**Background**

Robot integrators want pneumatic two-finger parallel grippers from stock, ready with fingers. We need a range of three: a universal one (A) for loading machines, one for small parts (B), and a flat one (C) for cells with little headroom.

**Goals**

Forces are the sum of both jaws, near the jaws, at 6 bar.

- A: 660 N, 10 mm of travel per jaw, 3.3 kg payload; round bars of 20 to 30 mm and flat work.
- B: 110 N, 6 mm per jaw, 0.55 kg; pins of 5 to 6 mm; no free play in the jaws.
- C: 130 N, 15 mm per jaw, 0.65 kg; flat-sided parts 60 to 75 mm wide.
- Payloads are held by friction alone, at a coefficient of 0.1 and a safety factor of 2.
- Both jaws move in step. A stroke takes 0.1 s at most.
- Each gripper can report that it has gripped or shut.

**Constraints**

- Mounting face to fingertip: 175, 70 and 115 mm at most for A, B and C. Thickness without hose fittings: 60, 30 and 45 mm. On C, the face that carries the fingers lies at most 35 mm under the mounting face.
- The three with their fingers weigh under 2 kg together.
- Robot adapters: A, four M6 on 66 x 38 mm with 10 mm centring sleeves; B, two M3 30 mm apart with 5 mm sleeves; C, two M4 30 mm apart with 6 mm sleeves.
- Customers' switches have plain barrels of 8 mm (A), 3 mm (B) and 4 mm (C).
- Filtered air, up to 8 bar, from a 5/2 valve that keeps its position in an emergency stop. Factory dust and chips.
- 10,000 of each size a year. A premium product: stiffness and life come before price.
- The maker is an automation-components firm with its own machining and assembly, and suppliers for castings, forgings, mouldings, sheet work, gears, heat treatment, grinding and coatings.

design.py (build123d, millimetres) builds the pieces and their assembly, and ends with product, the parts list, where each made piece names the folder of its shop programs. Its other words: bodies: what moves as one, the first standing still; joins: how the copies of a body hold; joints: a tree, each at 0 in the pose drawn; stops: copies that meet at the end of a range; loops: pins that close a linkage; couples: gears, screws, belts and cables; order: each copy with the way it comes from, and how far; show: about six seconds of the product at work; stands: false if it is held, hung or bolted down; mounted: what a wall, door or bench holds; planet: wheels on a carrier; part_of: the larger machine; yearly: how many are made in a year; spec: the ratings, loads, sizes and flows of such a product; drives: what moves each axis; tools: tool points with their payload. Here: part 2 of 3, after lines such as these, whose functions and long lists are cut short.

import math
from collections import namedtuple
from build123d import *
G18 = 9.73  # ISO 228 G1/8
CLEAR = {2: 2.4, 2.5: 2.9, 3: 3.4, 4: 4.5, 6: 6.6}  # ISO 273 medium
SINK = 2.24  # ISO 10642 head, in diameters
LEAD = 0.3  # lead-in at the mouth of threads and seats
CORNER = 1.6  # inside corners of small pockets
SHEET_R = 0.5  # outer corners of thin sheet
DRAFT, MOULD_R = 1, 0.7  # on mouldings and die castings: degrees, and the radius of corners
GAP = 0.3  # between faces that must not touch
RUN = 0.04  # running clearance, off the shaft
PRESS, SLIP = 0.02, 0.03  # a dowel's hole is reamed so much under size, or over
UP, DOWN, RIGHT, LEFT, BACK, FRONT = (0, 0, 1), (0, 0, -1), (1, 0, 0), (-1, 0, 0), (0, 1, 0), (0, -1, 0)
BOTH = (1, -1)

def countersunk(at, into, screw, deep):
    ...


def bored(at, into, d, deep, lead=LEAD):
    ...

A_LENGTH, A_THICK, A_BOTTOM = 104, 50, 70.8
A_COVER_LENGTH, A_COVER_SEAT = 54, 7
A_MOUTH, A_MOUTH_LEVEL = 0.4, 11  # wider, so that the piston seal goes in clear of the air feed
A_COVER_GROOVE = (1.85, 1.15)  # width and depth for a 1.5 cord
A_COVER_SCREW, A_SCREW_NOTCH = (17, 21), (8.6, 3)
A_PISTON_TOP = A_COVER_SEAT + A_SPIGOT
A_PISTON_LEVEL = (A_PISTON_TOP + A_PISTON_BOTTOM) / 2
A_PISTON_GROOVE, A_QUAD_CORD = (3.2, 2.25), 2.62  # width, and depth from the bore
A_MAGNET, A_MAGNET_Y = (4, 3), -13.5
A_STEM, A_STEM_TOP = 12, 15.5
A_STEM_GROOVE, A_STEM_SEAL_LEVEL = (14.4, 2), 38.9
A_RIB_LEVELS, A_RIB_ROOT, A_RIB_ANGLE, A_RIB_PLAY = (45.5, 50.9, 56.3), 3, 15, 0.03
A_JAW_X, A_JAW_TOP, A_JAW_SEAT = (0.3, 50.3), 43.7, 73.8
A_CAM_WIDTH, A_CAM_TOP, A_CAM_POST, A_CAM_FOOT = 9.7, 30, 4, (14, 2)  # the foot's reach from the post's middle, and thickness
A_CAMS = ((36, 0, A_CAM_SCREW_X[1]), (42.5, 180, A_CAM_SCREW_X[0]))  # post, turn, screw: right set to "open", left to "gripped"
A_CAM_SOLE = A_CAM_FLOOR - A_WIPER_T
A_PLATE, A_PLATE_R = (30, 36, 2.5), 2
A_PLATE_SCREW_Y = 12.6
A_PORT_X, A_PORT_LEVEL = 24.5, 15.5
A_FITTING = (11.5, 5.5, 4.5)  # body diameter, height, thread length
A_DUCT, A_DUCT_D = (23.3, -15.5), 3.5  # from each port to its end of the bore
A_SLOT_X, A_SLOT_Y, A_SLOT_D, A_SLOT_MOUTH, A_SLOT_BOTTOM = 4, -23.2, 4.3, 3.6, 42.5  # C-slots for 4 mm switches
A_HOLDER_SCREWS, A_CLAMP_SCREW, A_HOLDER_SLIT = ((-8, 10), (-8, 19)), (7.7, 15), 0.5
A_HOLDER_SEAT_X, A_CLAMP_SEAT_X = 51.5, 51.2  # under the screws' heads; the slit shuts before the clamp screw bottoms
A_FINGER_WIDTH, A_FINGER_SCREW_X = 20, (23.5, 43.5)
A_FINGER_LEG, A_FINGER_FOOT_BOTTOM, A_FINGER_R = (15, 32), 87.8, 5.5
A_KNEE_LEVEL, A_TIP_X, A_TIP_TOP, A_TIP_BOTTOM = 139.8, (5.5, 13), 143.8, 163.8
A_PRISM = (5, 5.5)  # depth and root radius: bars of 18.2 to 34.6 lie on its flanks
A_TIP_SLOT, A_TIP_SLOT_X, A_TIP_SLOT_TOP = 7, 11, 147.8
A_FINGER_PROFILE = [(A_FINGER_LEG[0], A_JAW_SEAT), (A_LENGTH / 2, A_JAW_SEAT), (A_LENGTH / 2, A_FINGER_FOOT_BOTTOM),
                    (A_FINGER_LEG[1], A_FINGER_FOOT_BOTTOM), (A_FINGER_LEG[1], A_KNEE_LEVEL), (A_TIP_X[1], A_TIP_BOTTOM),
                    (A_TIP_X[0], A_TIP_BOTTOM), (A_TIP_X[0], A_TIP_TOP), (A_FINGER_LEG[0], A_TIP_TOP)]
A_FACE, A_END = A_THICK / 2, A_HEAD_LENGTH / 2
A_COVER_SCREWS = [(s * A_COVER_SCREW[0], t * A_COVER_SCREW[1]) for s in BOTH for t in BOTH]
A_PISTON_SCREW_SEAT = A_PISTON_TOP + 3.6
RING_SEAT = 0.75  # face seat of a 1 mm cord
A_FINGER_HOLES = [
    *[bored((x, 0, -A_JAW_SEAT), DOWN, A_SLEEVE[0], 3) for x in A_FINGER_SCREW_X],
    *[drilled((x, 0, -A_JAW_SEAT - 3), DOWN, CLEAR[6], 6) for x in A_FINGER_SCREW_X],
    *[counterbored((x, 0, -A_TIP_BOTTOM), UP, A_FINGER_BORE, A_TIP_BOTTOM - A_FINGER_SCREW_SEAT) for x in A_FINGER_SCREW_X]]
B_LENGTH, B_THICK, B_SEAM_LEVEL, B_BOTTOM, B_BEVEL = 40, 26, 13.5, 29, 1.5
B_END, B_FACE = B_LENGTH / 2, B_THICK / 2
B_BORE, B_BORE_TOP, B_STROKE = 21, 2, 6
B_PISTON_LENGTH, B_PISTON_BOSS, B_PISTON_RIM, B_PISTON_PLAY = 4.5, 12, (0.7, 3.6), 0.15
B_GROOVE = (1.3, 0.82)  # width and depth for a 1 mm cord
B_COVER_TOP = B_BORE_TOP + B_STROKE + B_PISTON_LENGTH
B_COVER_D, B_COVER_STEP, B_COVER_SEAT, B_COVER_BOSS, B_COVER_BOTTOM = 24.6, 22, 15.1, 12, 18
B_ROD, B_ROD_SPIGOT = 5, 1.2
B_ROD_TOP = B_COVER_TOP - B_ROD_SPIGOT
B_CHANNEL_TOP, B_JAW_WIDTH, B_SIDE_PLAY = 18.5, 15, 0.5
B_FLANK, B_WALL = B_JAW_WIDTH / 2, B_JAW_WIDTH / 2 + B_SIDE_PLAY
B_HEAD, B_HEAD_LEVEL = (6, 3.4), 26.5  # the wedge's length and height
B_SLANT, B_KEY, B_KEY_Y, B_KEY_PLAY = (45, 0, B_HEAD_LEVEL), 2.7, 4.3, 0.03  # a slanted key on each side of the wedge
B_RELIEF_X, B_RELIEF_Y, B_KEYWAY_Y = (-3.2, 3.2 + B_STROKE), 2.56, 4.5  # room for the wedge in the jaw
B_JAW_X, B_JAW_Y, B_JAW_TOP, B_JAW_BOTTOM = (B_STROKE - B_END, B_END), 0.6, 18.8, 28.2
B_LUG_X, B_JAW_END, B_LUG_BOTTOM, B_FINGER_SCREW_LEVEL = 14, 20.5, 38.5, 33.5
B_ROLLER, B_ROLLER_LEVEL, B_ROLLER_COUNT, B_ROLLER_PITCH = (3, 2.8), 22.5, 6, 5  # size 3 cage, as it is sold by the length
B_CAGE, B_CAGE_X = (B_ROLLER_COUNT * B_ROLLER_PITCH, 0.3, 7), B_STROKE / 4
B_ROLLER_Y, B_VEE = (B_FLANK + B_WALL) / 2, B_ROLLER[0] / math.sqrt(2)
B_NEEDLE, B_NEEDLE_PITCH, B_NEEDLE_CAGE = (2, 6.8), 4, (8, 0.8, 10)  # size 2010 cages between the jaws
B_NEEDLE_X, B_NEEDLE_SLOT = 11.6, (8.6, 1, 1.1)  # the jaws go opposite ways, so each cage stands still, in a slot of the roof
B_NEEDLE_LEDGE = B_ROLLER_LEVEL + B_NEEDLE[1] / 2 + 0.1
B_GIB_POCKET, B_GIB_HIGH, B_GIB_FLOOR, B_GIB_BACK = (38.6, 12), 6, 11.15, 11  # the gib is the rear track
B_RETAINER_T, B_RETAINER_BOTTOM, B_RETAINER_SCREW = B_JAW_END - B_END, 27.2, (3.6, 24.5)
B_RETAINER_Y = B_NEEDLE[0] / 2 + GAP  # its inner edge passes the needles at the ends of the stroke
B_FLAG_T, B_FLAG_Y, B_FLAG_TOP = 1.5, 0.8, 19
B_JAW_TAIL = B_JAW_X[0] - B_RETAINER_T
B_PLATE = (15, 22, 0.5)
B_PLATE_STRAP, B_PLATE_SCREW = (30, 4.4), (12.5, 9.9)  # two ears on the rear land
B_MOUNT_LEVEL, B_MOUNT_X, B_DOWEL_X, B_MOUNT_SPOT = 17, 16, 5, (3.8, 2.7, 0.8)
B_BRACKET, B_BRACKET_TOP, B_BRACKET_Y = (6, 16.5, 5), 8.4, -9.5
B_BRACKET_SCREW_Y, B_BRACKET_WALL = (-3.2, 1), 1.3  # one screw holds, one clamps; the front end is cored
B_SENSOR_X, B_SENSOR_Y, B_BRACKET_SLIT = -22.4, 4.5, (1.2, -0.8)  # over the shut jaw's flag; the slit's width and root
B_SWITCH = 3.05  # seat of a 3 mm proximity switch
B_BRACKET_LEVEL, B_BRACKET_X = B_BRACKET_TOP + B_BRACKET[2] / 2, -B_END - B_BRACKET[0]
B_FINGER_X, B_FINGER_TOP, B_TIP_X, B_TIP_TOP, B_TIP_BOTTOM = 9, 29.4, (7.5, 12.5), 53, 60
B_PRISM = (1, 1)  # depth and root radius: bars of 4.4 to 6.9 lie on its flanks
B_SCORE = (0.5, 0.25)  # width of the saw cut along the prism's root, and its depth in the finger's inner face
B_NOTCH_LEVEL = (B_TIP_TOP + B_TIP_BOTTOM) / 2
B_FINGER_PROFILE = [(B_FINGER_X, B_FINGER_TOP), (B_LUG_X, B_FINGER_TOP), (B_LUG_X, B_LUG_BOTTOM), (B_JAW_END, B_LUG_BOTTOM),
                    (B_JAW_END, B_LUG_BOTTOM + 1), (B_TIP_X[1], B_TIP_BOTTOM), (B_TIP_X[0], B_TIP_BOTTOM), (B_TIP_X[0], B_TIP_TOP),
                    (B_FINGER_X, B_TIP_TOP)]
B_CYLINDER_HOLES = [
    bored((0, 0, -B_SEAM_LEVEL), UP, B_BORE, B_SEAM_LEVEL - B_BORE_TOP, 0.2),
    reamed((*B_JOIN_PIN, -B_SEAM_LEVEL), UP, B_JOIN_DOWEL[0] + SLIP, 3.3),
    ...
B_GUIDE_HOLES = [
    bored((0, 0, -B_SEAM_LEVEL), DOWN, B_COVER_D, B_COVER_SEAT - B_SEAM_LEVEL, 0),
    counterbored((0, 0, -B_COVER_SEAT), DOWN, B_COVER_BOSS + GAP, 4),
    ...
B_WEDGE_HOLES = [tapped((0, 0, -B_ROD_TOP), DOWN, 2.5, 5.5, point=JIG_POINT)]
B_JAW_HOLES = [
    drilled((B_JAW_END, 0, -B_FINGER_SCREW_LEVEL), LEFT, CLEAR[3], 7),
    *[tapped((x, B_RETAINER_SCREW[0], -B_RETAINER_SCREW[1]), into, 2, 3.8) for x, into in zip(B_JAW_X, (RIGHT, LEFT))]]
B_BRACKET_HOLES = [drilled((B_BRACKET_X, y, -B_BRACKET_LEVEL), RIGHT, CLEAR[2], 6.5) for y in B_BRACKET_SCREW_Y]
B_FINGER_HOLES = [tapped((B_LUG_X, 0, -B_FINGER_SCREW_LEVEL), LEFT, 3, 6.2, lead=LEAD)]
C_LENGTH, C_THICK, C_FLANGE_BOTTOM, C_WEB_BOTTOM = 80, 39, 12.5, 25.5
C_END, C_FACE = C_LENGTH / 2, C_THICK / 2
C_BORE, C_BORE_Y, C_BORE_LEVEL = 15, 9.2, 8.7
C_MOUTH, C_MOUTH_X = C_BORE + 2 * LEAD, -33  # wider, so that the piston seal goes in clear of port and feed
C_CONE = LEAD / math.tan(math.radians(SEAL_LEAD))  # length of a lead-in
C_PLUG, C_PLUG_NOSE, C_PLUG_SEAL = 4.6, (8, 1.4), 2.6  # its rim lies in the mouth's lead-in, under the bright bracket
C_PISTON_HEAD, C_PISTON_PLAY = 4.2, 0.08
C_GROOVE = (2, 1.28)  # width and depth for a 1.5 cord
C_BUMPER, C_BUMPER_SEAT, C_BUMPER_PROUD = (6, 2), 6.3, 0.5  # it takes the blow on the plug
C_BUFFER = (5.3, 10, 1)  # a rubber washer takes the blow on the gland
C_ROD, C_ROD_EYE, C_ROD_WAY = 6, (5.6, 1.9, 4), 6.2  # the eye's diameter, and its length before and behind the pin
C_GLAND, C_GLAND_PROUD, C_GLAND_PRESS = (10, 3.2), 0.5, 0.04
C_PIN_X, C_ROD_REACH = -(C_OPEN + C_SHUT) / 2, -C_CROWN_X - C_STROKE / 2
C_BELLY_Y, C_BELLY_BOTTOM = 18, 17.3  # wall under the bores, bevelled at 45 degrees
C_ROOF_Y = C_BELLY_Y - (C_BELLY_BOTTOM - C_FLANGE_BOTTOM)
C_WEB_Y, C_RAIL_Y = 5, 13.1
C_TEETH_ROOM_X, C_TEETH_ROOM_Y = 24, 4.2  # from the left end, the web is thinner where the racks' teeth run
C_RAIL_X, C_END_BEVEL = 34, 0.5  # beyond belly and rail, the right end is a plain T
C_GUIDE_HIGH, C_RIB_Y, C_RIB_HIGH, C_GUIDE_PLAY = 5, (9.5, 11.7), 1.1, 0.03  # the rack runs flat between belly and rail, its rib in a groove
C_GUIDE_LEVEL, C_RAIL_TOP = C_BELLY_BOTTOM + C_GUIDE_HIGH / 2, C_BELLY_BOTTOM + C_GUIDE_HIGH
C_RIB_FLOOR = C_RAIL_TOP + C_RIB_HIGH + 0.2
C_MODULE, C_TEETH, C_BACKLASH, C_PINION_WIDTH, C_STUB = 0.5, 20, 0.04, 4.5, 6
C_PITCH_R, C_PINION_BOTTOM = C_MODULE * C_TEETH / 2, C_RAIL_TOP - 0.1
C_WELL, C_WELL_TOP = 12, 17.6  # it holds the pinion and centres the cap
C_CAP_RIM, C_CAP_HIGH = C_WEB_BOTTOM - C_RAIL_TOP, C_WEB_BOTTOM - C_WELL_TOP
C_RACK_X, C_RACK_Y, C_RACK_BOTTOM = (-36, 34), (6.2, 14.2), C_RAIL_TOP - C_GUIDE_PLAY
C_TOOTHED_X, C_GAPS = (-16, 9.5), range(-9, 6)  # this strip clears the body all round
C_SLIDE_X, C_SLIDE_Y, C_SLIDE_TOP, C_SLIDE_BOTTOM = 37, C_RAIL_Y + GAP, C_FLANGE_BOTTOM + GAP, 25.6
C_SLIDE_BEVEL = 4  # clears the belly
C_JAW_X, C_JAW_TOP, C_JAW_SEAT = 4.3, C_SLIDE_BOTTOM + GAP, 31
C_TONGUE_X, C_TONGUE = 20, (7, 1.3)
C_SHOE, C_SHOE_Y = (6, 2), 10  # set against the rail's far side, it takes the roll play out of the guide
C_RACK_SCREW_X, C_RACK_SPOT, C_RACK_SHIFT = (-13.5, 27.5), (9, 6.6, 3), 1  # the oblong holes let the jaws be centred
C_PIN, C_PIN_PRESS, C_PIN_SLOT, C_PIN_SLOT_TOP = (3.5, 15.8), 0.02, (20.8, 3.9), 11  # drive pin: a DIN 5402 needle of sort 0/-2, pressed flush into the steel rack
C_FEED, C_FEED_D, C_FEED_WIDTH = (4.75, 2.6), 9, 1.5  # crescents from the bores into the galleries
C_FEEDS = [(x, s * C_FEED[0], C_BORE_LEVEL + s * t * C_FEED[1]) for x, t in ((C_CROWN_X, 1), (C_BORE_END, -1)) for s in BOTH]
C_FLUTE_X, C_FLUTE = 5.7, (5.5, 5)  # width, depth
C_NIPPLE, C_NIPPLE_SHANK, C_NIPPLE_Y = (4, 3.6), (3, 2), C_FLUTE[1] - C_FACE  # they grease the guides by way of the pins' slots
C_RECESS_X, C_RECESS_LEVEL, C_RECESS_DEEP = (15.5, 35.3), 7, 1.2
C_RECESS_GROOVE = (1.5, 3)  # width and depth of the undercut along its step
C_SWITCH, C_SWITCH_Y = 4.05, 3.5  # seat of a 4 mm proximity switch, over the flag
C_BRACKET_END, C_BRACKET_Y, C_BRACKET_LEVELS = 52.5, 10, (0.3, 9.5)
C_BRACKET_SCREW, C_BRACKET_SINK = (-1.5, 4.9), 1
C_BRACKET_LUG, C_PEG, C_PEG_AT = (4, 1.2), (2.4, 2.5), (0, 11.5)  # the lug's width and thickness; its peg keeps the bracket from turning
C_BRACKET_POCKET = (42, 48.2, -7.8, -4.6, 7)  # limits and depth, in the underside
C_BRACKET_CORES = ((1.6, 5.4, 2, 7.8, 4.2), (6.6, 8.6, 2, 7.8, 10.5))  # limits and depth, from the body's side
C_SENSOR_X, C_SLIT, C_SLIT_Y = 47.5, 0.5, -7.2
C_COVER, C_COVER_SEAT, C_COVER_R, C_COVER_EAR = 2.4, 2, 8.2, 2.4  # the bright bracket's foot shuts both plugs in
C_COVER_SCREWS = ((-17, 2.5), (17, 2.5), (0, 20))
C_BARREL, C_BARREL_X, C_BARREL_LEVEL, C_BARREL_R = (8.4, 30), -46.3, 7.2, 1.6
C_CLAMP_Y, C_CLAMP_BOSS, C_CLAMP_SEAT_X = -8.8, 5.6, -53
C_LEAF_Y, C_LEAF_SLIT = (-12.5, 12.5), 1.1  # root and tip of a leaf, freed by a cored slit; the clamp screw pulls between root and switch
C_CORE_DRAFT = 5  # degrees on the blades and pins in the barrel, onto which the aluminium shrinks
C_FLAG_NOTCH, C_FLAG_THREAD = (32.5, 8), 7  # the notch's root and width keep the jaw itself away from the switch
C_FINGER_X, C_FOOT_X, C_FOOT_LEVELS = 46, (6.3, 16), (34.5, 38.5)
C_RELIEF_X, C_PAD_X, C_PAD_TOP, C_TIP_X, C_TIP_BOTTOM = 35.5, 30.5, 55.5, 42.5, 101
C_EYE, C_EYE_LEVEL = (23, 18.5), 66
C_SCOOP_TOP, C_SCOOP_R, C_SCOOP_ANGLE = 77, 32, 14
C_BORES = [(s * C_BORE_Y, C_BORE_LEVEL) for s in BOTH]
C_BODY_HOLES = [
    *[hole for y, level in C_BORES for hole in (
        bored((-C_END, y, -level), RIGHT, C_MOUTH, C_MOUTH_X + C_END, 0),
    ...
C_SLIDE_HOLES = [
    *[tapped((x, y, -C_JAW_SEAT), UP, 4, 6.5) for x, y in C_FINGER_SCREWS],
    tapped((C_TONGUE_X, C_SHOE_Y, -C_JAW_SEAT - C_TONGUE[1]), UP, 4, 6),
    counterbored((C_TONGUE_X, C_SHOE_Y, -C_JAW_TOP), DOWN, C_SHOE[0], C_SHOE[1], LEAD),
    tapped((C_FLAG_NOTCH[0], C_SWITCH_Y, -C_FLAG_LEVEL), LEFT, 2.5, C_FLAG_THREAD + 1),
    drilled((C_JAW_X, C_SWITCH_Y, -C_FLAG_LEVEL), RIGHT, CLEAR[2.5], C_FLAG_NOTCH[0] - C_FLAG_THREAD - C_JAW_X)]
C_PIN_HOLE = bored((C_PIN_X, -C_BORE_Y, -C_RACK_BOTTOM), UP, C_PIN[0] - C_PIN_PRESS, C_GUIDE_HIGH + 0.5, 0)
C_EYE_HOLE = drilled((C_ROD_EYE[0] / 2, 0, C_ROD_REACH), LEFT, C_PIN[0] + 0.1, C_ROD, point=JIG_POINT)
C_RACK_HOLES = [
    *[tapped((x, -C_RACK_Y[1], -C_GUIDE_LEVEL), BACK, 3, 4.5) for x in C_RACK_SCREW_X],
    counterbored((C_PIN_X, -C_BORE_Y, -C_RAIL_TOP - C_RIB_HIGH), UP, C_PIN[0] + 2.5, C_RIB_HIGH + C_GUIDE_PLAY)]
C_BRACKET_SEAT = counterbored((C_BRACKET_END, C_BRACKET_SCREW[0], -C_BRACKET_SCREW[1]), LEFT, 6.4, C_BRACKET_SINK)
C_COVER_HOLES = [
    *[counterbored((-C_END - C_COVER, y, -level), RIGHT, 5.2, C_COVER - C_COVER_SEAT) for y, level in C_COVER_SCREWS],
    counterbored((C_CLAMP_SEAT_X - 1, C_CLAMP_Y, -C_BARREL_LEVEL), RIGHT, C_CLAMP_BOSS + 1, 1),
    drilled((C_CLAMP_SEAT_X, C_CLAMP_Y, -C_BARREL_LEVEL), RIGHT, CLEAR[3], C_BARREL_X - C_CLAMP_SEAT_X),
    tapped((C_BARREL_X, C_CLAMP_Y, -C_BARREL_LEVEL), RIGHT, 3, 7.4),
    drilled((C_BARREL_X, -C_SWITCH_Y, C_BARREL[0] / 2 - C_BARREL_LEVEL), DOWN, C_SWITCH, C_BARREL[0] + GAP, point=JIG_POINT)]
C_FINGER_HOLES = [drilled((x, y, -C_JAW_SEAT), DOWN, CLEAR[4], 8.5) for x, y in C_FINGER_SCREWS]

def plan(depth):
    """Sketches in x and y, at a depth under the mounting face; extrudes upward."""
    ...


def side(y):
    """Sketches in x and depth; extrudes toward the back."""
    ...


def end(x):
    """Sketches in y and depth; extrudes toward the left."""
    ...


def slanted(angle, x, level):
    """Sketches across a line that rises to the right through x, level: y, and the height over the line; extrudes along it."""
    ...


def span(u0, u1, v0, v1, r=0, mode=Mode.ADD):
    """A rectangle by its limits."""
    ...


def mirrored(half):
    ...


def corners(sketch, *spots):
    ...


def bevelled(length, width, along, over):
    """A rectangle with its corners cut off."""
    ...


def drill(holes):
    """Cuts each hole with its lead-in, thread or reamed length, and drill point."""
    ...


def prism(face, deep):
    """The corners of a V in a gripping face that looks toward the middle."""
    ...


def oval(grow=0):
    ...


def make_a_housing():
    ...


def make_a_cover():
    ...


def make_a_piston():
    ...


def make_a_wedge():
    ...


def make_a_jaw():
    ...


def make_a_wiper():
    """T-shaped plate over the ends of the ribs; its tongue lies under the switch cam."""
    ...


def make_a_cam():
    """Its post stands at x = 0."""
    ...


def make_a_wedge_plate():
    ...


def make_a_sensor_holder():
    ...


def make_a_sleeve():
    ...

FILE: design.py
def make_a_finger():
    with BuildPart() as finger:
        with BuildSketch(side(0)) as profile:
            Polygon(*A_FINGER_PROFILE, align=None)
            fillet(corners(profile, A_FINGER_PROFILE[3], A_FINGER_PROFILE[8]), A_FINGER_R)
        extrude(amount=A_FINGER_WIDTH / 2, both=True)
        chamfer([e for f in finger.faces().filter_by(Plane.XZ) for e in f.edges()], LEAD)
        with BuildSketch(plan(A_TIP_BOTTOM)) as vee:  # prism for round work
            Polygon(*prism(A_TIP_X[0], A_PRISM[0]), align=None)
            fillet(vee.vertices().sort_by(Axis.X)[-1], A_PRISM[1])
        extrude(amount=A_TIP_BOTTOM - A_KNEE_LEVEL, mode=Mode.SUBTRACT)
        with BuildSketch(end(A_TIP_SLOT_X)):  # slot in its root
            with Locations((0, A_TIP_BOTTOM)):
                SlotOverall(2 * (A_TIP_BOTTOM - A_TIP_SLOT_TOP), A_TIP_SLOT, rotation=90)
        extrude(amount=A_TIP_SLOT_X, mode=Mode.SUBTRACT)
        drill(A_FINGER_HOLES)
    return finger.part


# ---------------------------------------------------------------- pieces of gripper B
def make_b_cylinder_block():
    with BuildPart() as block:
        with BuildSketch(plan(B_SEAM_LEVEL)):
            Polygon(*bevelled(B_LENGTH, B_THICK, B_BEVEL, B_BEVEL), align=None)
        extrude(amount=B_SEAM_LEVEL)
        drill(B_CYLINDER_HOLES)
    return block.part


def raceway(s=1, grow=0):
    """The square track of the rear rollers, or the front ones: half of it lies in the jaw."""
    with Locations((s * B_ROLLER_Y, B_ROLLER_LEVEL)):
        Rectangle(B_ROLLER[0] + grow, B_ROLLER[0] + grow, rotation=45)


def gib_outline(back):
    """What a side cutter leaves in the rear wall."""
    with Locations((0, back - B_GIB_POCKET[1] / 2)):
        SlotOverall(*B_GIB_POCKET)
    span(-B_END, B_END, B_WALL, B_FACE, mode=Mode.INTERSECT)


def make_b_guide_block():
    with BuildPart() as block:
        with BuildSketch(plan(B_BOTTOM)):
            Polygon(*bevelled(B_LENGTH, B_THICK, B_BEVEL, B_BEVEL), align=None)
        extrude(amount=B_BOTTOM - B_SEAM_LEVEL)
        with BuildSketch(end(0)):
            span(-B_WALL, B_WALL, B_CHANNEL_TOP, B_BOTTOM)
            raceway(-1)
            raceway(1, GAP)  # only lets the rollers through to the gib
            for s in BOTH:
                Polygon((s * B_FACE, B_BOTTOM - B_BEVEL), (s * B_FACE, B_BOTTOM), (s * (B_FACE - B_BEVEL), B_BOTTOM), align=None)
        extrude(amount=B_END, both=True, mode=Mode.SUBTRACT)
        with BuildSketch(plan(B_ROLLER_LEVEL)):
            gib_outline(B_GIB_FLOOR)
        extrude(amount=B_GIB_HIGH / 2, both=True, mode=Mode.SUBTRACT)
        with BuildSketch(plan(B_CHANNEL_TOP)):
            with Locations(*[(s * B_NEEDLE_X, 0) for s in BOTH]):
                SlotOverall(*B_NEEDLE_SLOT[:2])
        extrude(amount=B_NEEDLE_SLOT[2], mode=Mode.SUBTRACT)
        with BuildSketch(plan(B_BOTTOM)):  # seat of the wedge plate
            Rectangle(B_PLATE[0] + GAP, B_THICK)
            span(-B_PLATE_STRAP[0] / 2 - GAP, B_PLATE_STRAP[0] / 2 + GAP, 0, B_FACE)
        extrude(amount=B_PLATE[2], mode=Mode.SUBTRACT)
        with BuildSketch(side(-B_FACE)):
            with Locations(*[(s * B_MOUNT_X, B_MOUNT_LEVEL) for s in BOTH]):
                SlotOverall(*B_MOUNT_SPOT[:2])
        extrude(amount=B_MOUNT_SPOT[2], mode=Mode.SUBTRACT)
        drill(B_GUIDE_HOLES)
    return block.part


def make_b_gib():
    with BuildPart() as gib:
        with BuildSketch(plan(B_ROLLER_LEVEL)):
            gib_outline(B_GIB_BACK)
        extrude(amount=(B_GIB_HIGH - SLIP) / 2, both=True)
        with BuildSketch(end(0)):
            raceway()
        extrude(amount=B_END, both=True, mode=Mode.SUBTRACT)
    return gib.part


def make_b_bore_cover():
    """Its seat lies on z = 0. Clamped between the blocks, it centres them and guides the rod."""
    high, seam, low = (B_COVER_SEAT - level for level in (B_COVER_TOP, B_SEAM_LEVEL, B_COVER_BOTTOM))
    with BuildPart() as cover:
        with BuildSketch(Plane.XZ) as section:
            span(B_ROD / 2, (B_COVER_D - RUN) / 2, 0, seam - RING_SEAT)
            span(B_ROD / 2, B_COVER_STEP / 2, 0, seam)
            span(B_ROD / 2, (B_BORE - RUN) / 2, 0, high)
            span(B_ROD / 2, B_COVER_BOSS / 2, low, 0)
            chamfer(corners(section, (B_BORE / 2, high), (B_COVER_BOSS / 2, low), (B_ROD / 2, low)), LEAD)
            span(0, B_ROD / 2 + B_GROOVE[1] - RUN / 2, (high + low - B_GROOVE[0]) / 2, (high + low + B_GROOVE[0]) / 2, mode=Mode.SUBTRACT)
        revolve()
    return cover.part


def make_b_piston():
    """Stands on z = 0, the rod's side."""
    middle = sum(B_PISTON_RIM) / 2
    with BuildPart() as piston:
        with BuildSketch(Plane.XZ):
            span(0, B_PISTON_BOSS / 2, 0, B_PISTON_LENGTH)
            span(0, (B_BORE - B_PISTON_PLAY) / 2, *B_PISTON_RIM)
            span(B_BORE / 2 - B_GROOVE[1], B_BORE, middle - B_GROOVE[0] / 2, middle + B_GROOVE[0] / 2, mode=Mode.SUBTRACT)
        revolve()
        drill([bored((0, 0, 0), UP, B_ROD, B_ROD_SPIGOT), countersunk((0, 0, B_PISTON_LENGTH), DOWN, 2.5, B_PISTON_LENGTH)])
    return piston.part


def make_b_wedge():
    with BuildPart() as wedge:
        with BuildSketch(slanted(*B_SLANT)) as section:
            span(0, B_KEY_Y, -B_KEY / 2, B_KEY / 2)
            chamfer(section.vertices().group_by(Axis.X)[-1], LEAD)
        key = extrude(amount=B_HEAD[0], both=True)
        add(key.rotate(Axis.Z, 180))
        with Locations((0, 0, -B_HEAD_LEVEL)):
            Box(B_HEAD[0], B_JAW_WIDTH, B_HEAD[1], mode=Mode.INTERSECT)
            Box(B_HEAD[0], B_ROD, B_HEAD[1])
        with BuildSketch(plan(B_HEAD_LEVEL)):
            Circle((B_ROD - RUN) / 2)
        extrude(amount=B_HEAD_LEVEL - B_ROD_TOP)
        chamfer(wedge.faces().sort_by(Axis.Z)[-1].edges(), LEAD)
        drill(B_WEDGE_HOLES)
    return wedge.part


def make_b_jaw():
    with BuildPart() as jaw:
        with BuildSketch(side(B_JAW_Y)):  # bar, with a ledge for a retainer at each end
            span(*B_JAW_X, B_JAW_TOP, B_JAW_BOTTOM)
            span(B_JAW_TAIL, B_JAW_END, B_RETAINER_BOTTOM, B_JAW_BOTTOM)
            span(B_LUG_X, B_JAW_END, B_JAW_BOTTOM, B_LUG_BOTTOM)
        extrude(amount=B_FLANK - B_JAW_Y)
        with BuildSketch(side(0)):  # lug, which passes under the other jaw
            span(B_LUG_X, B_JAW_END, B_JAW_BOTTOM + GAP, B_LUG_BOTTOM)
        extrude(amount=B_FLANK, both=True)
        with BuildSketch(end(0)):
            raceway()
            span(0, B_NEEDLE[0] / 2, B_JAW_TOP, B_NEEDLE_LEDGE)
        extrude(amount=B_LENGTH, both=True, mode=Mode.SUBTRACT)
        with BuildSketch(plan(B_JAW_BOTTOM)):
            span(*B_RELIEF_X, 0, B_RELIEF_Y)
        extrude(amount=B_JAW_BOTTOM, mode=Mode.SUBTRACT)
        with BuildSketch(slanted(*B_SLANT)):  # open keyway, which a wheel runs through
            span(0, B_KEYWAY_Y, -B_KEY / 2 - B_KEY_PLAY, B_KEY / 2 + B_KEY_PLAY)
        extrude(amount=B_END, both=True, mode=Mode.SUBTRACT)
        drill(B_JAW_HOLES)
    return jaw.part


def make_b_retainer():
    """Stands on the jaw's ledge; its nose keeps the rollers in their track."""
    with BuildPart() as retainer:
        with BuildSketch(end(B_JAW_END)):
            span(B_RETAINER_Y, B_FLANK, B_JAW_TOP, B_RETAINER_BOTTOM, SHEET_R)
            raceway(1, -2 * GAP)
            with Locations(B_RETAINER_SCREW):
                Circle(CLEAR[2] / 2, mode=Mode.SUBTRACT)
        extrude(amount=B_RETAINER_T)
    return retainer.part


def make_b_switch_flag():
    with BuildPart() as flag:
        with BuildSketch(end(B_JAW_END + B_FLAG_T)):
            span(B_FLAG_Y, B_FLANK - GAP, B_FLAG_TOP, B_JAW_BOTTOM, SHEET_R)
            with Locations(B_RETAINER_SCREW):
                Circle(CLEAR[2] / 2, mode=Mode.SUBTRACT)
        extrude(amount=B_FLAG_T)
    return flag.part


def make_b_wedge_plate():
    with BuildPart() as plate:
        with BuildSketch(plan(B_BOTTOM)):
            RectangleRounded(*B_PLATE[:2], SHEET_R)
            with Locations((0, B_PLATE_SCREW[1])):
                RectangleRounded(*B_PLATE_STRAP, SHEET_R)
                with GridLocations(2 * B_PLATE_SCREW[0], 0, 2, 1):
                    Circle(CLEAR[2] / 2, mode=Mode.SUBTRACT)
        extrude(amount=B_PLATE[2])
    return plate.part


def b_bracket_clamp():
    """The switch's seat, and a slit that is open at the end, so that it squeezes."""
    with BuildPart() as clamp:
        with BuildSketch(plan(B_BRACKET_TOP + B_BRACKET[2])):
            with Locations((B_SENSOR_X, B_SENSOR_Y)):
                SlotOverall(2 * (B_SENSOR_Y - B_BRACKET_SLIT[1]), B_BRACKET_SLIT[0], rotation=90)
        extrude(amount=B_BRACKET[2], taper=DRAFT)
        with Locations((B_SENSOR_X, B_SENSOR_Y, -B_BRACKET_LEVEL)):
            Cylinder(B_SWITCH / 2, B_BRACKET[2])
    return clamp.part


def make_b_bracket():
    (thick, length, high), wall = B_BRACKET, B_BRACKET_WALL
    with BuildPart() as bracket:
        with BuildSketch(end(-B_END)):
            span(B_BRACKET_Y, B_BRACKET_Y + length, B_BRACKET_TOP, B_BRACKET_TOP + high, SHEET_R)
        extrude(amount=thick, taper=DRAFT)
        with BuildSketch(end(-B_END)):
            span(B_BRACKET_Y + wall, B_BRACKET_Y + high - wall, B_BRACKET_TOP + wall, B_BRACKET_TOP + high - wall, SHEET_R)
        extrude(amount=thick - wall, taper=DRAFT, mode=Mode.SUBTRACT)
        add(b_bracket_clamp(), mode=Mode.SUBTRACT)
        drill(B_BRACKET_HOLES)
    return bracket.part


def make_b_finger():
    with BuildPart() as finger:
        with BuildSketch(side(0)):
            Polygon(*B_FINGER_PROFILE, align=None)
        extrude(amount=B_FLANK, both=True)
        for normal in (UP, BACK):  # two prisms that cross
            with BuildSketch(Plane((0, 0, -B_NOTCH_LEVEL), x_dir=RIGHT, z_dir=normal)) as vee:
                Polygon(*prism(B_TIP_X[0], B_PRISM[0]), align=None)
                fillet(vee.vertices().sort_by(Axis.X)[-1], B_PRISM[1])
            extrude(amount=B_FLANK, both=True, mode=Mode.SUBTRACT)
        with BuildSketch(plan(B_TIP_BOTTOM)):
            span(0, B_FINGER_X + B_SCORE[1], -B_SCORE[0] / 2, B_SCORE[0] / 2)
        extrude(amount=B_TIP_BOTTOM, mode=Mode.SUBTRACT)
        drill(B_FINGER_HOLES)
    return finger.part

# ---------------------------------------------------------------- pieces of gripper C
def make_c_body():
    (near, far), (groove, undercut) = C_RECESS_X, C_RECESS_GROOVE
    with BuildPart() as body:
        with BuildSketch(end(C_END)) as tee:  # the right end, behind the recess
            span(C_RECESS_DEEP - C_FACE, C_FACE, 0, C_FLANGE_BOTTOM)
            span(-C_WEB_Y, C_WEB_Y, 0, C_WEB_BOTTOM)
            fillet(corners(tee, *[(s * C_WEB_Y, C_FLANGE_BOTTOM) for s in BOTH]), CORNER)
        extrude(amount=C_END - C_RAIL_X)
        chamfer(body.faces().sort_by(Axis.X)[-1].edges(), C_END_BEVEL)
        with BuildSketch(end(C_RAIL_X)):  # flange, belly, web, and the rail with a groove for each rack's rib
            span(C_RECESS_DEEP - C_FACE, C_FACE, 0, C_FLANGE_BOTTOM)
            Polygon(*mirrored([(C_BELLY_Y, C_FLANGE_BOTTOM), (C_ROOF_Y, C_BELLY_BOTTOM)]), align=None)
            span(-C_WEB_Y, C_WEB_Y, 0, C_WEB_BOTTOM)
            span(-C_RAIL_Y, C_RAIL_Y, C_RAIL_TOP, C_WEB_BOTTOM)
            for s in BOTH:
                span(s * C_RIB_Y[0], s * C_RIB_Y[1], C_RAIL_TOP, C_RIB_FLOOR, mode=Mode.SUBTRACT)
        extrude(amount=C_END + C_RAIL_X)
        with BuildSketch(side(-C_FACE)):  # the front face ends in two steps
            span(-C_END, near, 0, C_FLANGE_BOTTOM)
            span(-C_END, far, C_RECESS_LEVEL, C_FLANGE_BOTTOM)
        extrude(amount=C_RECESS_DEEP)
        with BuildSketch(side(-C_FACE)) as border:
            span(near, near + groove, 0, C_RECESS_LEVEL)
            span(near, far + groove, C_RECESS_LEVEL - groove, C_RECESS_LEVEL)
            span(far, far + groove, C_RECESS_LEVEL, C_FLANGE_BOTTOM)
            fillet(corners(border, (near, C_RECESS_LEVEL), (far + groove, C_RECESS_LEVEL - groove)), groove / 2)
        extrude(amount=undercut, mode=Mode.SUBTRACT)
        with BuildSketch(plan(C_BELLY_BOTTOM)):  # two flutes, in which the grease nipples lie sheltered
            with Locations(*[(s * C_FLUTE_X, -C_FACE) for s in BOTH]):
                SlotOverall(2 * C_FLUTE[1], C_FLUTE[0], rotation=90)
        extrude(amount=C_BELLY_BOTTOM, mode=Mode.SUBTRACT)
        for s in BOTH:
            with BuildSketch(side(s * C_TEETH_ROOM_Y)):
                with Locations((-C_END, C_GUIDE_LEVEL)):
                    SlotOverall(2 * (C_END + C_TEETH_ROOM_X), C_GUIDE_HIGH)
            extrude(amount=s * C_WEB_Y, mode=Mode.SUBTRACT)
        with BuildSketch(plan(C_WEB_BOTTOM)):  # slots for the drive pins, which go in through the rail
            with Locations(*[(0, y) for y, _ in C_BORES]):
                SlotOverall(*C_PIN_SLOT)
        extrude(amount=C_WEB_BOTTOM - C_PIN_SLOT_TOP, mode=Mode.SUBTRACT)
        drill(C_BODY_HOLES)
        for x, d in ((-C_END, C_MOUTH), (C_MOUTH_X, C_BORE)):  # lead-ins for the seals of plugs and pistons
            with Locations(*[end(x + C_CONE / 2) * Pos(*at) for at in C_BORES]):
                Cone(d / 2, d / 2 + LEAD, C_CONE, mode=Mode.SUBTRACT)
        for x, *centre in C_FEEDS:
            with BuildSketch(end(x)):
                with Locations(tuple(centre)):
                    Circle(C_FEED_D / 2)
            extrude(amount=C_FEED_WIDTH, mode=Mode.SUBTRACT)
    return body.part


def make_c_slide():
    with BuildPart() as slide:
        with BuildSketch(end(0)) as bar:
            span(-C_FACE, -C_RACK_Y[1], C_SLIDE_TOP, C_SLIDE_BOTTOM)
            chamfer(corners(bar, (-C_RACK_Y[1], C_SLIDE_TOP)), C_SLIDE_BEVEL)
            span(-C_FACE, -C_SLIDE_Y, C_RACK_BOTTOM, C_SLIDE_BOTTOM)  # ledge under the rack
        extrude(amount=C_SLIDE_X, both=True)
        with BuildSketch(end(C_SLIDE_X)):  # jaw plate, which passes under the other slide
            span(-C_FACE, C_FACE, C_JAW_TOP, C_JAW_SEAT)
            span(-C_FACE, -C_SLIDE_Y, C_SLIDE_BOTTOM, C_JAW_SEAT)
        extrude(amount=C_SLIDE_X - C_JAW_X)
        with BuildSketch(plan(C_JAW_SEAT)):
            span(C_FLAG_NOTCH[0], C_LENGTH, C_SWITCH_Y - C_FLAG_NOTCH[1] / 2, C_SWITCH_Y + C_FLAG_NOTCH[1] / 2, CORNER)
        extrude(amount=C_JAW_SEAT, mode=Mode.SUBTRACT)
        with BuildSketch(side(0)) as tongue:
            span(C_TONGUE_X - (C_TONGUE[0] - RUN) / 2, C_TONGUE_X + (C_TONGUE[0] - RUN) / 2, C_JAW_SEAT, C_JAW_SEAT + C_TONGUE[1])
            chamfer(tongue.vertices().group_by(Axis.Y)[-1], LEAD)
        extrude(amount=C_FACE, both=True)
        for length, width, deep in (C_RACK_SPOT, (CLEAR[3] + C_RACK_SHIFT, CLEAR[3], C_FACE - C_SLIDE_Y)):
            with BuildSketch(side(-C_FACE)):
                with Locations(*[(x, C_GUIDE_LEVEL) for x in C_RACK_SCREW_X]):
                    SlotOverall(length, width)
            extrude(amount=deep, mode=Mode.SUBTRACT)
        drill(C_SLIDE_HOLES)
    return slide.part


def c_rack_section():
    top, bottom, (inner, outer) = C_BELLY_BOTTOM + C_GUIDE_PLAY, C_RACK_BOTTOM, C_RACK_Y
    near, far, crest = C_RIB_Y[0] + C_GUIDE_PLAY, C_RIB_Y[1] - C_GUIDE_PLAY, C_RAIL_TOP + C_RIB_HIGH
    return [(-outer, top), (-inner, top), (-inner, bottom), (-near, bottom), (-near, crest), (-far, crest), (-far, bottom), (-outer, bottom)]


def make_c_rack():
    """Steel base jaw: a ground flat bar with a rib. Its teeth stand on a thinner strip and touch only the pinion."""
    tip, root, slope = C_PITCH_R - C_MODULE, C_PITCH_R + 1.25 * C_MODULE, math.tan(math.radians(20))
    gap = (math.pi * C_MODULE / 2 + C_BACKLASH) / 2
    with BuildPart() as rack:
        with BuildSketch(end(C_RACK_X[1])):
            Polygon(*c_rack_section(), align=None)
        extrude(amount=C_RACK_X[1] - C_RACK_X[0])
        chamfer(rack.faces().filter_by(Plane.YZ).edges(), LEAD)
        with BuildSketch(plan(C_GUIDE_LEVEL)):
            span(*C_TOOTHED_X, -C_RACK_Y[0], -tip)
            with Locations(*[(k * math.pi * C_MODULE, 0) for k in C_GAPS]):
                Polygon(*mirrored([(gap + C_MODULE * slope, -tip), (gap - 1.25 * C_MODULE * slope, -root)]), align=None, mode=Mode.SUBTRACT)
        extrude(amount=C_GUIDE_HIGH / 2 - GAP, both=True)
        drill([*C_RACK_HOLES, C_PIN_HOLE])
    return rack.part


def make_c_pinion():
    base, tip, root = C_PITCH_R * math.cos(math.radians(20)), C_PITCH_R + C_MODULE, C_PITCH_R - 1.25 * C_MODULE

    def flank(r, s):
        involute = lambda at: math.tan(math.acos(base / at)) - math.acos(base / at)
        a = (math.pi * C_MODULE / 2 - C_BACKLASH) / (2 * C_PITCH_R) + involute(C_PITCH_R) - involute(max(r, base))
        return r * math.cos(a), s * r * math.sin(a)

    with BuildPart() as pinion:
        with BuildSketch(mode=Mode.PRIVATE) as tooth:
            with BuildLine():
                for s in BOTH:
                    Polyline((0, 0), flank(base, s))
                    ThreePointArc(flank(base, s), flank(C_PITCH_R, s), flank(tip, s))
                ThreePointArc(flank(tip, 1), (tip, 0), flank(tip, -1))
            make_face()
        with BuildSketch() as wheel:
            Circle(root)
            with PolarLocations(0, C_TEETH):
                add(tooth.sketch)
            fillet(wheel.vertices().sort_by_distance((0, 0))[:2 * C_TEETH], 0.3 * C_MODULE)
        extrude(amount=C_PINION_WIDTH)
        Hole(C_STUB / 2)
    return pinion.part


def make_c_piston():
    """Stands on z = 0, its crown. The rod ends in a thinner eye, which passes the rod seal without touching it."""
    r, rod, (eye, before, behind) = (C_BORE - C_PISTON_PLAY) / 2, (C_ROD - RUN) / 2, C_ROD_EYE
    seal, neck, tip = C_PISTON_HEAD / 2, C_ROD_REACH - before, C_ROD_REACH + behind
    with BuildPart() as piston:
        with BuildSketch(Plane.XZ) as section:
            Polygon((0, 0), (rod, 0), (rod, neck - C_CONE), (eye / 2, neck), (eye / 2, tip), (0, tip), align=None)
            span(0, r, 0, C_PISTON_HEAD)
            chamfer(corners(section, (r, 0), (r, C_PISTON_HEAD), (eye / 2, tip)), LEAD)
            span(C_BORE / 2 - C_GROOVE[1], C_BORE, seal - C_GROOVE[0] / 2, seal + C_GROOVE[0] / 2, mode=Mode.SUBTRACT)
            span(C_BUFFER[0] / 2, C_BORE, C_PISTON_HEAD, C_PISTON_HEAD + C_BUFFER[2], mode=Mode.SUBTRACT)
            span(0, C_BUMPER_SEAT / 2, 0, C_BUMPER[1] - C_BUMPER_PROUD, mode=Mode.SUBTRACT)
        revolve()
        drill([C_EYE_HOLE])
    return piston.part


def make_c_plug():
    """Stands on z = 0, its outer face."""
    r, (nose, high) = (C_MOUTH - RUN) / 2, C_PLUG_NOSE
    with BuildPart() as plug:
        with BuildSketch(Plane.XZ) as section:
            Polygon((0, 0), (r + LEAD, 0), (r, C_CONE), (r, C_PLUG), (0, C_PLUG), align=None)
            span(0, nose / 2, 0, C_PLUG + high)
            chamfer(corners(section, (r, C_PLUG)), LEAD)
            span(C_MOUTH / 2 - C_GROOVE[1], C_MOUTH, C_PLUG_SEAL - C_GROOVE[0] / 2, C_PLUG_SEAL + C_GROOVE[0] / 2, mode=Mode.SUBTRACT)
        revolve()
    return plug.part


def make_c_gland():
    """Stands on z = 0, the piston's side. It guides the rod and holds its seal."""
    r, length = (C_GLAND[0] + C_GLAND_PRESS) / 2, C_GLAND[1]
    with BuildPart() as gland:
        with BuildSketch(Plane.XZ) as section:
            span((C_ROD + SLIP) / 2, r, 0, length)
            chamfer(corners(section, (r, length)), LEAD)
            span(0, (C_ROD - RUN) / 2 + B_GROOVE[1], (length - B_GROOVE[0]) / 2, (length + B_GROOVE[0]) / 2, mode=Mode.SUBTRACT)
        revolve()
    return gland.part


def make_c_bearing_cap():
    """Stands on z = 0. It shuts the pinion in, which turns on its stub; a screw draws the stub against the body."""
    with BuildPart() as cap:
        with BuildSketch(Plane.XZ) as section:
            span(0, (C_WELL - SLIP) / 2, 0, C_CAP_RIM)
            span(0, (C_STUB - RUN) / 2, 0, C_CAP_HIGH)
            chamfer(corners(section, (C_WELL / 2, C_CAP_RIM)), LEAD)
        revolve()
        drill([countersunk((0, 0, 0), UP, 3, C_CAP_HIGH)])
    return cap.part


def make_c_shoe():
    """Stands on z = 0, the end that goes into the jaw."""
    with BuildPart() as shoe:
        with BuildSketch():
            Circle(C_SHOE[0] / 2 - RUN)
        extrude(amount=C_SHOE[1])
        chamfer(shoe.faces().sort_by(Axis.Z)[-1].edges(), LEAD)
    return shoe.part


def c_bracket_hollows():
    """What is hollowed from the dark bracket's underside: a pocket, and the switch's seat."""
    (top, bottom), (*pocket, deep) = C_BRACKET_LEVELS, C_BRACKET_POCKET
    with BuildPart() as hollows:
        with BuildSketch(plan(bottom)):
            span(*pocket, MOULD_R)
        extrude(amount=deep, taper=DRAFT)
        with Locations((C_SENSOR_X, C_SWITCH_Y, -(top + bottom) / 2)):
            Cylinder(C_SWITCH / 2, bottom - top)
    return hollows.part


def c_dark_moulding():
    with BuildPart() as bracket:
        with BuildSketch(end(C_END)):
            span(-C_BRACKET_Y, C_BRACKET_Y, *C_BRACKET_LEVELS, MOULD_R)
        extrude(amount=C_END - C_BRACKET_END, taper=DRAFT)
        fillet(bracket.faces().sort_by(Axis.X)[-1].edges(), LEAD)
        with BuildSketch(end(C_END)):
            SlotCenterPoint((C_PEG_AT[0], C_PEG_AT[1] - 1), C_PEG_AT, C_BRACKET_LUG[0])
        extrude(amount=-C_BRACKET_LUG[1], taper=DRAFT)
        with BuildSketch(end(C_END)):
            with Locations(C_PEG_AT):
                Circle(C_PEG[0] / 2)
        extrude(amount=C_PEG[1], taper=DRAFT)
        for *limits, deep in C_BRACKET_CORES:
            with BuildSketch(end(C_END)):
                span(*limits, MOULD_R)
            extrude(amount=-deep, taper=DRAFT, mode=Mode.SUBTRACT)
        add(c_bracket_hollows(), mode=Mode.SUBTRACT)
        with BuildSketch(end(C_BRACKET_END)):
            with Locations(C_BRACKET_SCREW):
                Circle(CLEAR[3] / 2 - 0.1)
        extrude(amount=C_BRACKET_END - C_END, taper=-DRAFT, mode=Mode.SUBTRACT)
        drill([C_BRACKET_SEAT])
    return bracket.part


def make_c_dark_bracket():
    with BuildPart() as bracket:
        add(c_dark_moulding())
        with BuildSketch(plan(C_BRACKET_LEVELS[1])):  # sawn slit
            span(C_SENSOR_X - C_SLIT / 2, C_SENSOR_X + C_SLIT / 2, C_SLIT_Y, C_FACE)
        extrude(amount=C_BRACKET_LEVELS[1], mode=Mode.SUBTRACT)
    return bracket.part


def c_cover_section(reach):
    """The bright bracket's foot in x and depth: it thins both ways from the parting, which halves the barrel."""
    face, thinner = -C_END - C_COVER, reach * math.tan(math.radians(DRAFT))
    return [(-C_END, C_BARREL_LEVEL - reach), (-C_END, C_BARREL_LEVEL + reach),
            (face + thinner, C_BARREL_LEVEL + reach), (face, C_BARREL_LEVEL), (face + thinner, C_BARREL_LEVEL - reach)]


def c_bright_casting():
    (d, length), (_, ear_level), (ear_y, _), (_, tail_level) = C_BARREL, *C_COVER_SCREWS
    with BuildPart() as casting:
        with BuildSketch(end(-C_END - C_COVER)) as foot:
            SlotCenterPoint((0, C_BORE_LEVEL), C_BORES[0], 2 * C_COVER_R)
            SlotCenterPoint((0, ear_level), (ear_y, ear_level), 2 * C_COVER_EAR)
            SlotCenterPoint((0, C_BELLY_BOTTOM), (0, tail_level), 3 * C_COVER_EAR)
            fillet(corners(foot, *[(s * y, level) for s in BOTH for y, level in ((ear_y - 1, 5), (C_WEB_Y, C_BELLY_BOTTOM))]), LEAD)
        extrude(amount=-C_COVER, taper=2 * DRAFT)
        with BuildSketch(side(0)):
            Polygon(*c_cover_section(C_FACE), align=None)
        extrude(amount=C_FACE, both=True, mode=Mode.INTERSECT)
        with BuildSketch(end(-C_END - C_COVER)):
            with Locations(*C_COVER_SCREWS):
                Circle(CLEAR[2.5] / 2 - 0.1)
        extrude(amount=-C_COVER, taper=-3 * DRAFT, mode=Mode.SUBTRACT)
        with BuildSketch(side(0)) as neck:
            Polygon(*c_cover_section(0.7 * d), align=None)
            with Locations((C_BARREL_X, C_BARREL_LEVEL)):
                Circle(d / 2)
            fillet(corners(neck, *[(-C_END - C_COVER, C_BARREL_LEVEL + s) for s in BOTH]), MOULD_R)
        extrude(amount=length / 2 - C_BARREL_R - GAP, both=True)
        with BuildSketch(plan(C_BARREL_LEVEL)) as barrel:  # with crowned ends
            with Locations((C_BARREL_X, 0)):
                Circle(length / 2)
            span(C_BARREL_X - d / 2, C_BARREL_X, -length, length, mode=Mode.INTERSECT)
            fillet(barrel.vertices().group_by(Axis.X)[0], C_BARREL_R)
        revolve(axis=Axis((C_BARREL_X, 0, -C_BARREL_LEVEL), BACK))
        with BuildSketch(plan(C_BARREL_LEVEL)):  # boss of the clamp screw, with stock on its seat
            with Locations((C_CLAMP_SEAT_X, C_CLAMP_Y)):
                Polygon((-2 * GAP, 0), (d / 2 + 1, 0), (d / 2 + 1, C_CLAMP_BOSS / 2), (-GAP, C_CLAMP_BOSS / 2), align=None)
        revolve(axis=Axis((0, C_CLAMP_Y, -C_BARREL_LEVEL), RIGHT))
        back, (root, tip) = C_BARREL_X + C_LEAF_SLIT / 2, C_LEAF_Y
        for limits in ((back - C_LEAF_SLIT, back, root, tip), (C_CLAMP_SEAT_X, back, tip - C_LEAF_SLIT, tip)):  # the slit behind the leaf, and round its tip
            with BuildSketch(plan(C_BARREL_LEVEL)):
                span(*limits, SHEET_R)
            extrude(amount=d / 2, both=True, taper=-C_CORE_DRAFT, mode=Mode.SUBTRACT)
        with BuildSketch(plan(C_BARREL_LEVEL)):  # cored lead for the switch's seat
            with Locations((C_BARREL_X, -C_SWITCH_Y)):
                Circle(C_SWITCH / 2 - 0.5)
        extrude(amount=d / 2, both=True, taper=-C_CORE_DRAFT, mode=Mode.SUBTRACT)
    return casting.part


def make_c_bright_bracket():
    with BuildPart() as bracket:
        add(c_bright_casting())
        drill(C_COVER_HOLES)
    return bracket.part


def c_finger_profile():
    with BuildSketch(side(0)) as profile:
        with BuildLine():
            Polyline((C_TIP_X, C_TIP_BOTTOM), (C_PAD_X, C_TIP_BOTTOM), (C_PAD_X, C_PAD_TOP), (C_RELIEF_X, C_PAD_TOP),
                     (C_RELIEF_X, C_FOOT_LEVELS[1]), (C_FOOT_X[1], C_FOOT_LEVELS[1]), (C_FOOT_X[1], C_FOOT_LEVELS[0]),
                     (C_FOOT_X[0], C_FOOT_LEVELS[0]), (C_FOOT_X[0], C_JAW_SEAT), (C_FINGER_X, C_JAW_SEAT), (C_FINGER_X, C_PAD_TOP))
            TangentArc((C_FINGER_X, C_PAD_TOP), (C_TIP_X, C_TIP_BOTTOM), tangent=(0, 1))
        make_face()
    return profile.sketch


def make_c_finger():
    a = math.radians(C_SCOOP_ANGLE)
    with BuildPart() as finger:
        extrude(c_finger_profile(), amount=C_FACE, both=True)
        with BuildSketch(side(0)):
            span(C_TONGUE_X - C_TONGUE[0] / 2, C_TONGUE_X + C_TONGUE[0] / 2, C_JAW_SEAT, C_JAW_SEAT + C_TONGUE[1] + GAP)
        extrude(amount=C_FACE, both=True, mode=Mode.SUBTRACT)
        with BuildSketch(Plane((C_PAD_X, 0, -C_SCOOP_TOP), x_dir=BACK, z_dir=(math.sin(a), 0, -math.cos(a)))):  # hollowed tip
            with Locations((0, -C_SCOOP_R)):
                Circle(C_SCOOP_R)
        extrude(amount=C_SCOOP_R, mode=Mode.SUBTRACT)
        with BuildSketch(end(C_FINGER_X)):
            with Locations((0, C_EYE_LEVEL)):
                SlotOverall(*C_EYE)
        extrude(amount=C_FINGER_X, mode=Mode.SUBTRACT)
        drill(C_FINGER_HOLES)
    return finger.part


# ---------------------------------------------------------------- standard parts
CAP_HEAD = {2: (3.8, 1.5), 2.5: (4.5, 2), 3: (5.5, 2.5), 4: (7, 3), 6: (10, 5)}  # ISO 4762: diameter, key
BUTTON_HEAD = {3: (5.7, 1.65, 2), 4: (7.6, 2.2, 2.5), 6: (10.5, 3.3, 4)}  # ISO 7380: diameter, height, key
SUNK_KEY, SET_KEY = {2.5: 1.5, 3: 2}, {2: 0.9, 3: 1.5, 4: 2, 5: 2.5}


def screw(d, length, head, key, socket, dome=None):
    """head: its outline from the shank to the top face; dome: the radius of its last stretch."""
    top, tip = head[-1][1], 0.1 * d
    with BuildPart() as piece:
        with BuildSketch(Plane.XZ):
            with BuildLine():
                Polyline(head[-1], (0, top), (0, -length), (d / 2 - tip, -length), (d / 2, tip - length), *(head[:-1] if dome else head))
                if dome:
                    RadiusArc(head[-1], head[-2], dome)
            make_face()
        revolve()
        with BuildSketch(Plane.XY.offset(top)):
            RegularPolygon(key / 2, 6, major_radius=False)
        extrude(amount=-socket, mode=Mode.SUBTRACT)
    return piece.part


def make_cap_screw(d, length):
    r, key = CAP_HEAD[d][0] / 2, CAP_HEAD[d][1]
    return screw(d, length, [(d / 2, 0), (r, 0), (r, 0.9 * d), (0.9 * r, d)], key, 0.55 * d)


def make_button_screw(d, length):
    head, high, key = BUTTON_HEAD[d]
    return screw(d, length, [(d / 2, 0), (head / 2, 0), (head / 2, 0.15 * high), (0.62 * key, high)], key, 0.6 * high, 0.55 * head)


def make_countersunk_screw(d, length):
    return screw(d, length, [(d / 2, (1 - SINK) * d / 2), (SINK * d / 2, 0)], SUNK_KEY[d], 0.44 * d)


def make_set_screw(d, length):
    return screw(d, length, [(d / 2, 0)], SET_KEY[d], 0.39 * length)


def make_pin(d, length):
    with BuildPart() as pin:
        Cylinder(d / 2, length, align=(Align.CENTER, Align.CENTER, Align.MIN))
        chamfer(pin.edges().filter_by(GeomType.CIRCLE), 0.07 * d)
    return pin.part


def make_o_ring(bore, cord):
    with BuildPart() as ring:
        Torus((bore + cord) / 2, cord / 2)
    return ring.part


def make_oval_ring(grow, cord, lobed=False):
    """A stock O-ring or quad ring, as it lies in a groove that follows the oval bore."""
    with BuildPart() as ring:
        with BuildSketch(mode=Mode.PRIVATE) as path:
            SlotOverall(*oval(grow))
        with BuildSketch(Plane((0, oval(grow)[1] / 2, 0), x_dir=BACK, z_dir=RIGHT)):
            if lobed:
                Rectangle(0.75 * cord, 0.75 * cord)
                with GridLocations(0.56 * cord, 0.56 * cord, 2, 2):
                    Circle(0.22 * cord)
            else:
                Circle(cord / 2)
        sweep(path=path.wire())
    return ring.part


def make_air_fitting():
    d, high, thread = A_FITTING
    with BuildPart() as fitting:
        with BuildSketch(Plane.XZ) as section:
            Polygon((1.5, -thread), (G18 / 2, -thread), (G18 / 2, 0), (d / 2, 0), (d / 2, high), (2.05, high), (2.05, -2.5), (1.5, -2.5), align=None)
            chamfer(corners(section, (d / 2, high), (G18 / 2, -thread)), 0.5)
        revolve()
        with BuildSketch():  # it is tightened by a key through its bore
            RegularPolygon(1.52, 6, major_radius=False)
        extrude(amount=-thread, mode=Mode.SUBTRACT)
    return fitting.part


def make_roller_cage():
    with BuildPart() as cage:
        Box(*B_CAGE)
        with Locations(*[Pos((k - (B_ROLLER_COUNT - 1) / 2) * B_ROLLER_PITCH, 0, 0) * Rot(-45 * (-1) ** k, 0, 0) for k in range(B_ROLLER_COUNT)]):
            Cylinder(B_ROLLER[0] / 2, B_ROLLER[1])
    return cage.part


def make_needle_cage():
    with BuildPart() as cage:
        Box(*B_NEEDLE_CAGE)
        with GridLocations(B_NEEDLE_PITCH, 0, 2, 1):
            Cylinder(B_NEEDLE[0] / 2, B_NEEDLE[1])
    return cage.part


def make_nut(d, flats, high):
    with BuildPart() as nut:
        with BuildSketch():
            RegularPolygon(flats / 2, 6, major_radius=False)
            Circle(d / 2, mode=Mode.SUBTRACT)
        extrude(amount=high)
    return nut.part


def make_washer(bore, d, thick):
    with BuildPart() as washer:
        with BuildSketch():
            Circle(d / 2)
            Circle(bore / 2, mode=Mode.SUBTRACT)
        extrude(amount=thick)
    return washer.part


def make_grease_nipple():
    """Its collar bears on z = 0."""
    (d, high), (shank, length) = C_NIPPLE, C_NIPPLE_SHANK
    with BuildPart() as nipple:
        with BuildSketch(Plane.XZ) as section:
            span(0, d / 2, 0, high)
            span(0, shank / 2, -length, 0)
            fillet(corners(section, (d / 2, high)), 0.35 * d)
            chamfer(corners(section, (shank / 2, -length)), 0.2)
            span(0, shank / 4, -length, high / 2, mode=Mode.SUBTRACT)
        revolve()
    return nipple.part


# ---------------------------------------------------------------- assembly
A = Pos(-190, 365, 220) * Rot(-4, -6, 45)
B = Pos(0, 0, 60.5) * Rot(4, -1, -20)
C = Pos(115.5, 148, 135) * Rot(3.5, 2.5, -35)

FACING = {UP: Rot(0, 0, 0), DOWN: Rot(180, 0, 0), RIGHT: Rot(0, 90, 0), LEFT: Rot(0, -90, 0), FRONT: Rot(90, 0, 0), BACK: Rot(-90, 0, 0)}
A_SIDES, B_SIDES, C_SIDES = ([g, g * Rot(0, 0, 180)] for g in (A, B, C))  # the right jaw's side, then the left one's


def spot(x, y, depth, facing=UP):
    return Pos(x, y, -depth) * FACING[facing]


def in_bore(x, y):
    return C * spot(x, y, C_BORE_LEVEL, RIGHT)


if __name__ == "__main__":
    a_jaw, a_wiper, a_cam, a_holder, a_sleeve, a_finger = make_a_jaw(), make_a_wiper(), make_a_cam(), make_a_sensor_holder(), make_a_sleeve(), make_a_finger()
    b_jaw, b_retainer, b_flag, b_finger, cage = make_b_jaw(), make_b_retainer(), make_b_switch_flag(), make_b_finger(), make_roller_cage()
    c_slide, c_rack, c_piston, c_plug, c_gland, c_finger = make_c_slide(), make_c_rack(), make_c_piston(), make_c_plug(), make_c_gland(), make_c_finger()
    assembly = Compound(children=[
        A * make_a_housing(),  # A housing-1
        A * make_a_cover(),  # A cover-1
        A * make_a_piston(),  # A piston-1
        A * make_a_wedge(),  # A wedge-1
        A * make_a_wedge_plate(),  # A wedge plate-1
        *[s * a_jaw for s in A_SIDES],  # A jaw
        *[s * a_wiper for s in A_SIDES],  # A wiper
        *[s * Pos(post, 0, 0) * Rot(0, 0, turn) * a_cam for s, (post, turn, _) in zip(A_SIDES, A_CAMS)],  # A switch cam
        *[s * a_holder for s in A_SIDES],  # A sensor holder
        *[s * a_finger for s in A_SIDES],  # A finger
        *[s * spot(x, 0, A_JAW_SEAT + 0.1) * a_sleeve for s in A_SIDES for x in A_FINGER_SCREW_X],  # A centring sleeve
        A * spot(0, 0, A_PISTON_LEVEL) * make_oval_ring(-A_PISTON_GROOVE[1] / 2, A_QUAD_CORD, lobed=True),  # A piston seal-1
        A * spot(0, 0, A_COVER_SEAT - A_COVER_GROOVE[1] / 2) * make_oval_ring(A_MOUTH + 1, 1.5),  # A cover seal-1
        A * spot(0, 0, A_STEM_SEAL_LEVEL) * make_o_ring(A_STEM, 1.5),  # A stem seal-1
        A * spot(0, 0, A_STEM_TOP - RING_SEAT / 2) * make_o_ring(7.5, 1),  # A hub seal-1
        *[A * spot(s * A_DUCT[0], A_DUCT[1], A_COVER_SEAT + RING_SEAT / 2) * make_o_ring(A_DUCT_D, 1) for s in BOTH],  # A duct seal
        *[A * spot(s * A_SLOT_X, A_MAGNET_Y, A_PISTON_TOP + A_MAGNET[1] + 0.2) * make_pin(*A_MAGNET) for s in BOTH],  # A magnet
        A * spot(0, 0, A_PISTON_SCREW_SEAT) * make_button_screw(6, 12),  # A piston screw-1
        *[A * spot(x, y, A_SCREW_NOTCH[1]) * make_button_screw(4, 10) for x, y in A_COVER_SCREWS],  # A cover screw
        *[A * spot(s * A_DUCT[0], A_DUCT[1], 0.1) * make_set_screw(5, 3) for s in BOTH],  # A port plug
        *[s * spot(0, -A_FACE, A_RIB_LEVELS[1], FRONT) * make_set_screw(5, 5) for s in A_SIDES],  # A purge plug
        *[A * spot(s * A_PORT_X, -A_FACE, A_PORT_LEVEL, FRONT) * make_air_fitting() for s in BOTH],  # A air fitting
        *[s * spot(x, 0, A_CAM_SOLE - A_CAM_FOOT[1]) * make_button_screw(3, 6) for s, (*_, x) in zip(A_SIDES, A_CAMS)],  # A cam screw
        *[s * spot(0, A_PLATE_SCREW_Y, A_BOTTOM + A_PLATE[2], DOWN) * make_countersunk_screw(2.5, 8) for s in A_SIDES],  # A plate screw
        *[s * spot(A_HOLDER_SEAT_X, *at, RIGHT) * make_cap_screw(3, 16) for s in A_SIDES for at in A_HOLDER_SCREWS],  # A holder screw
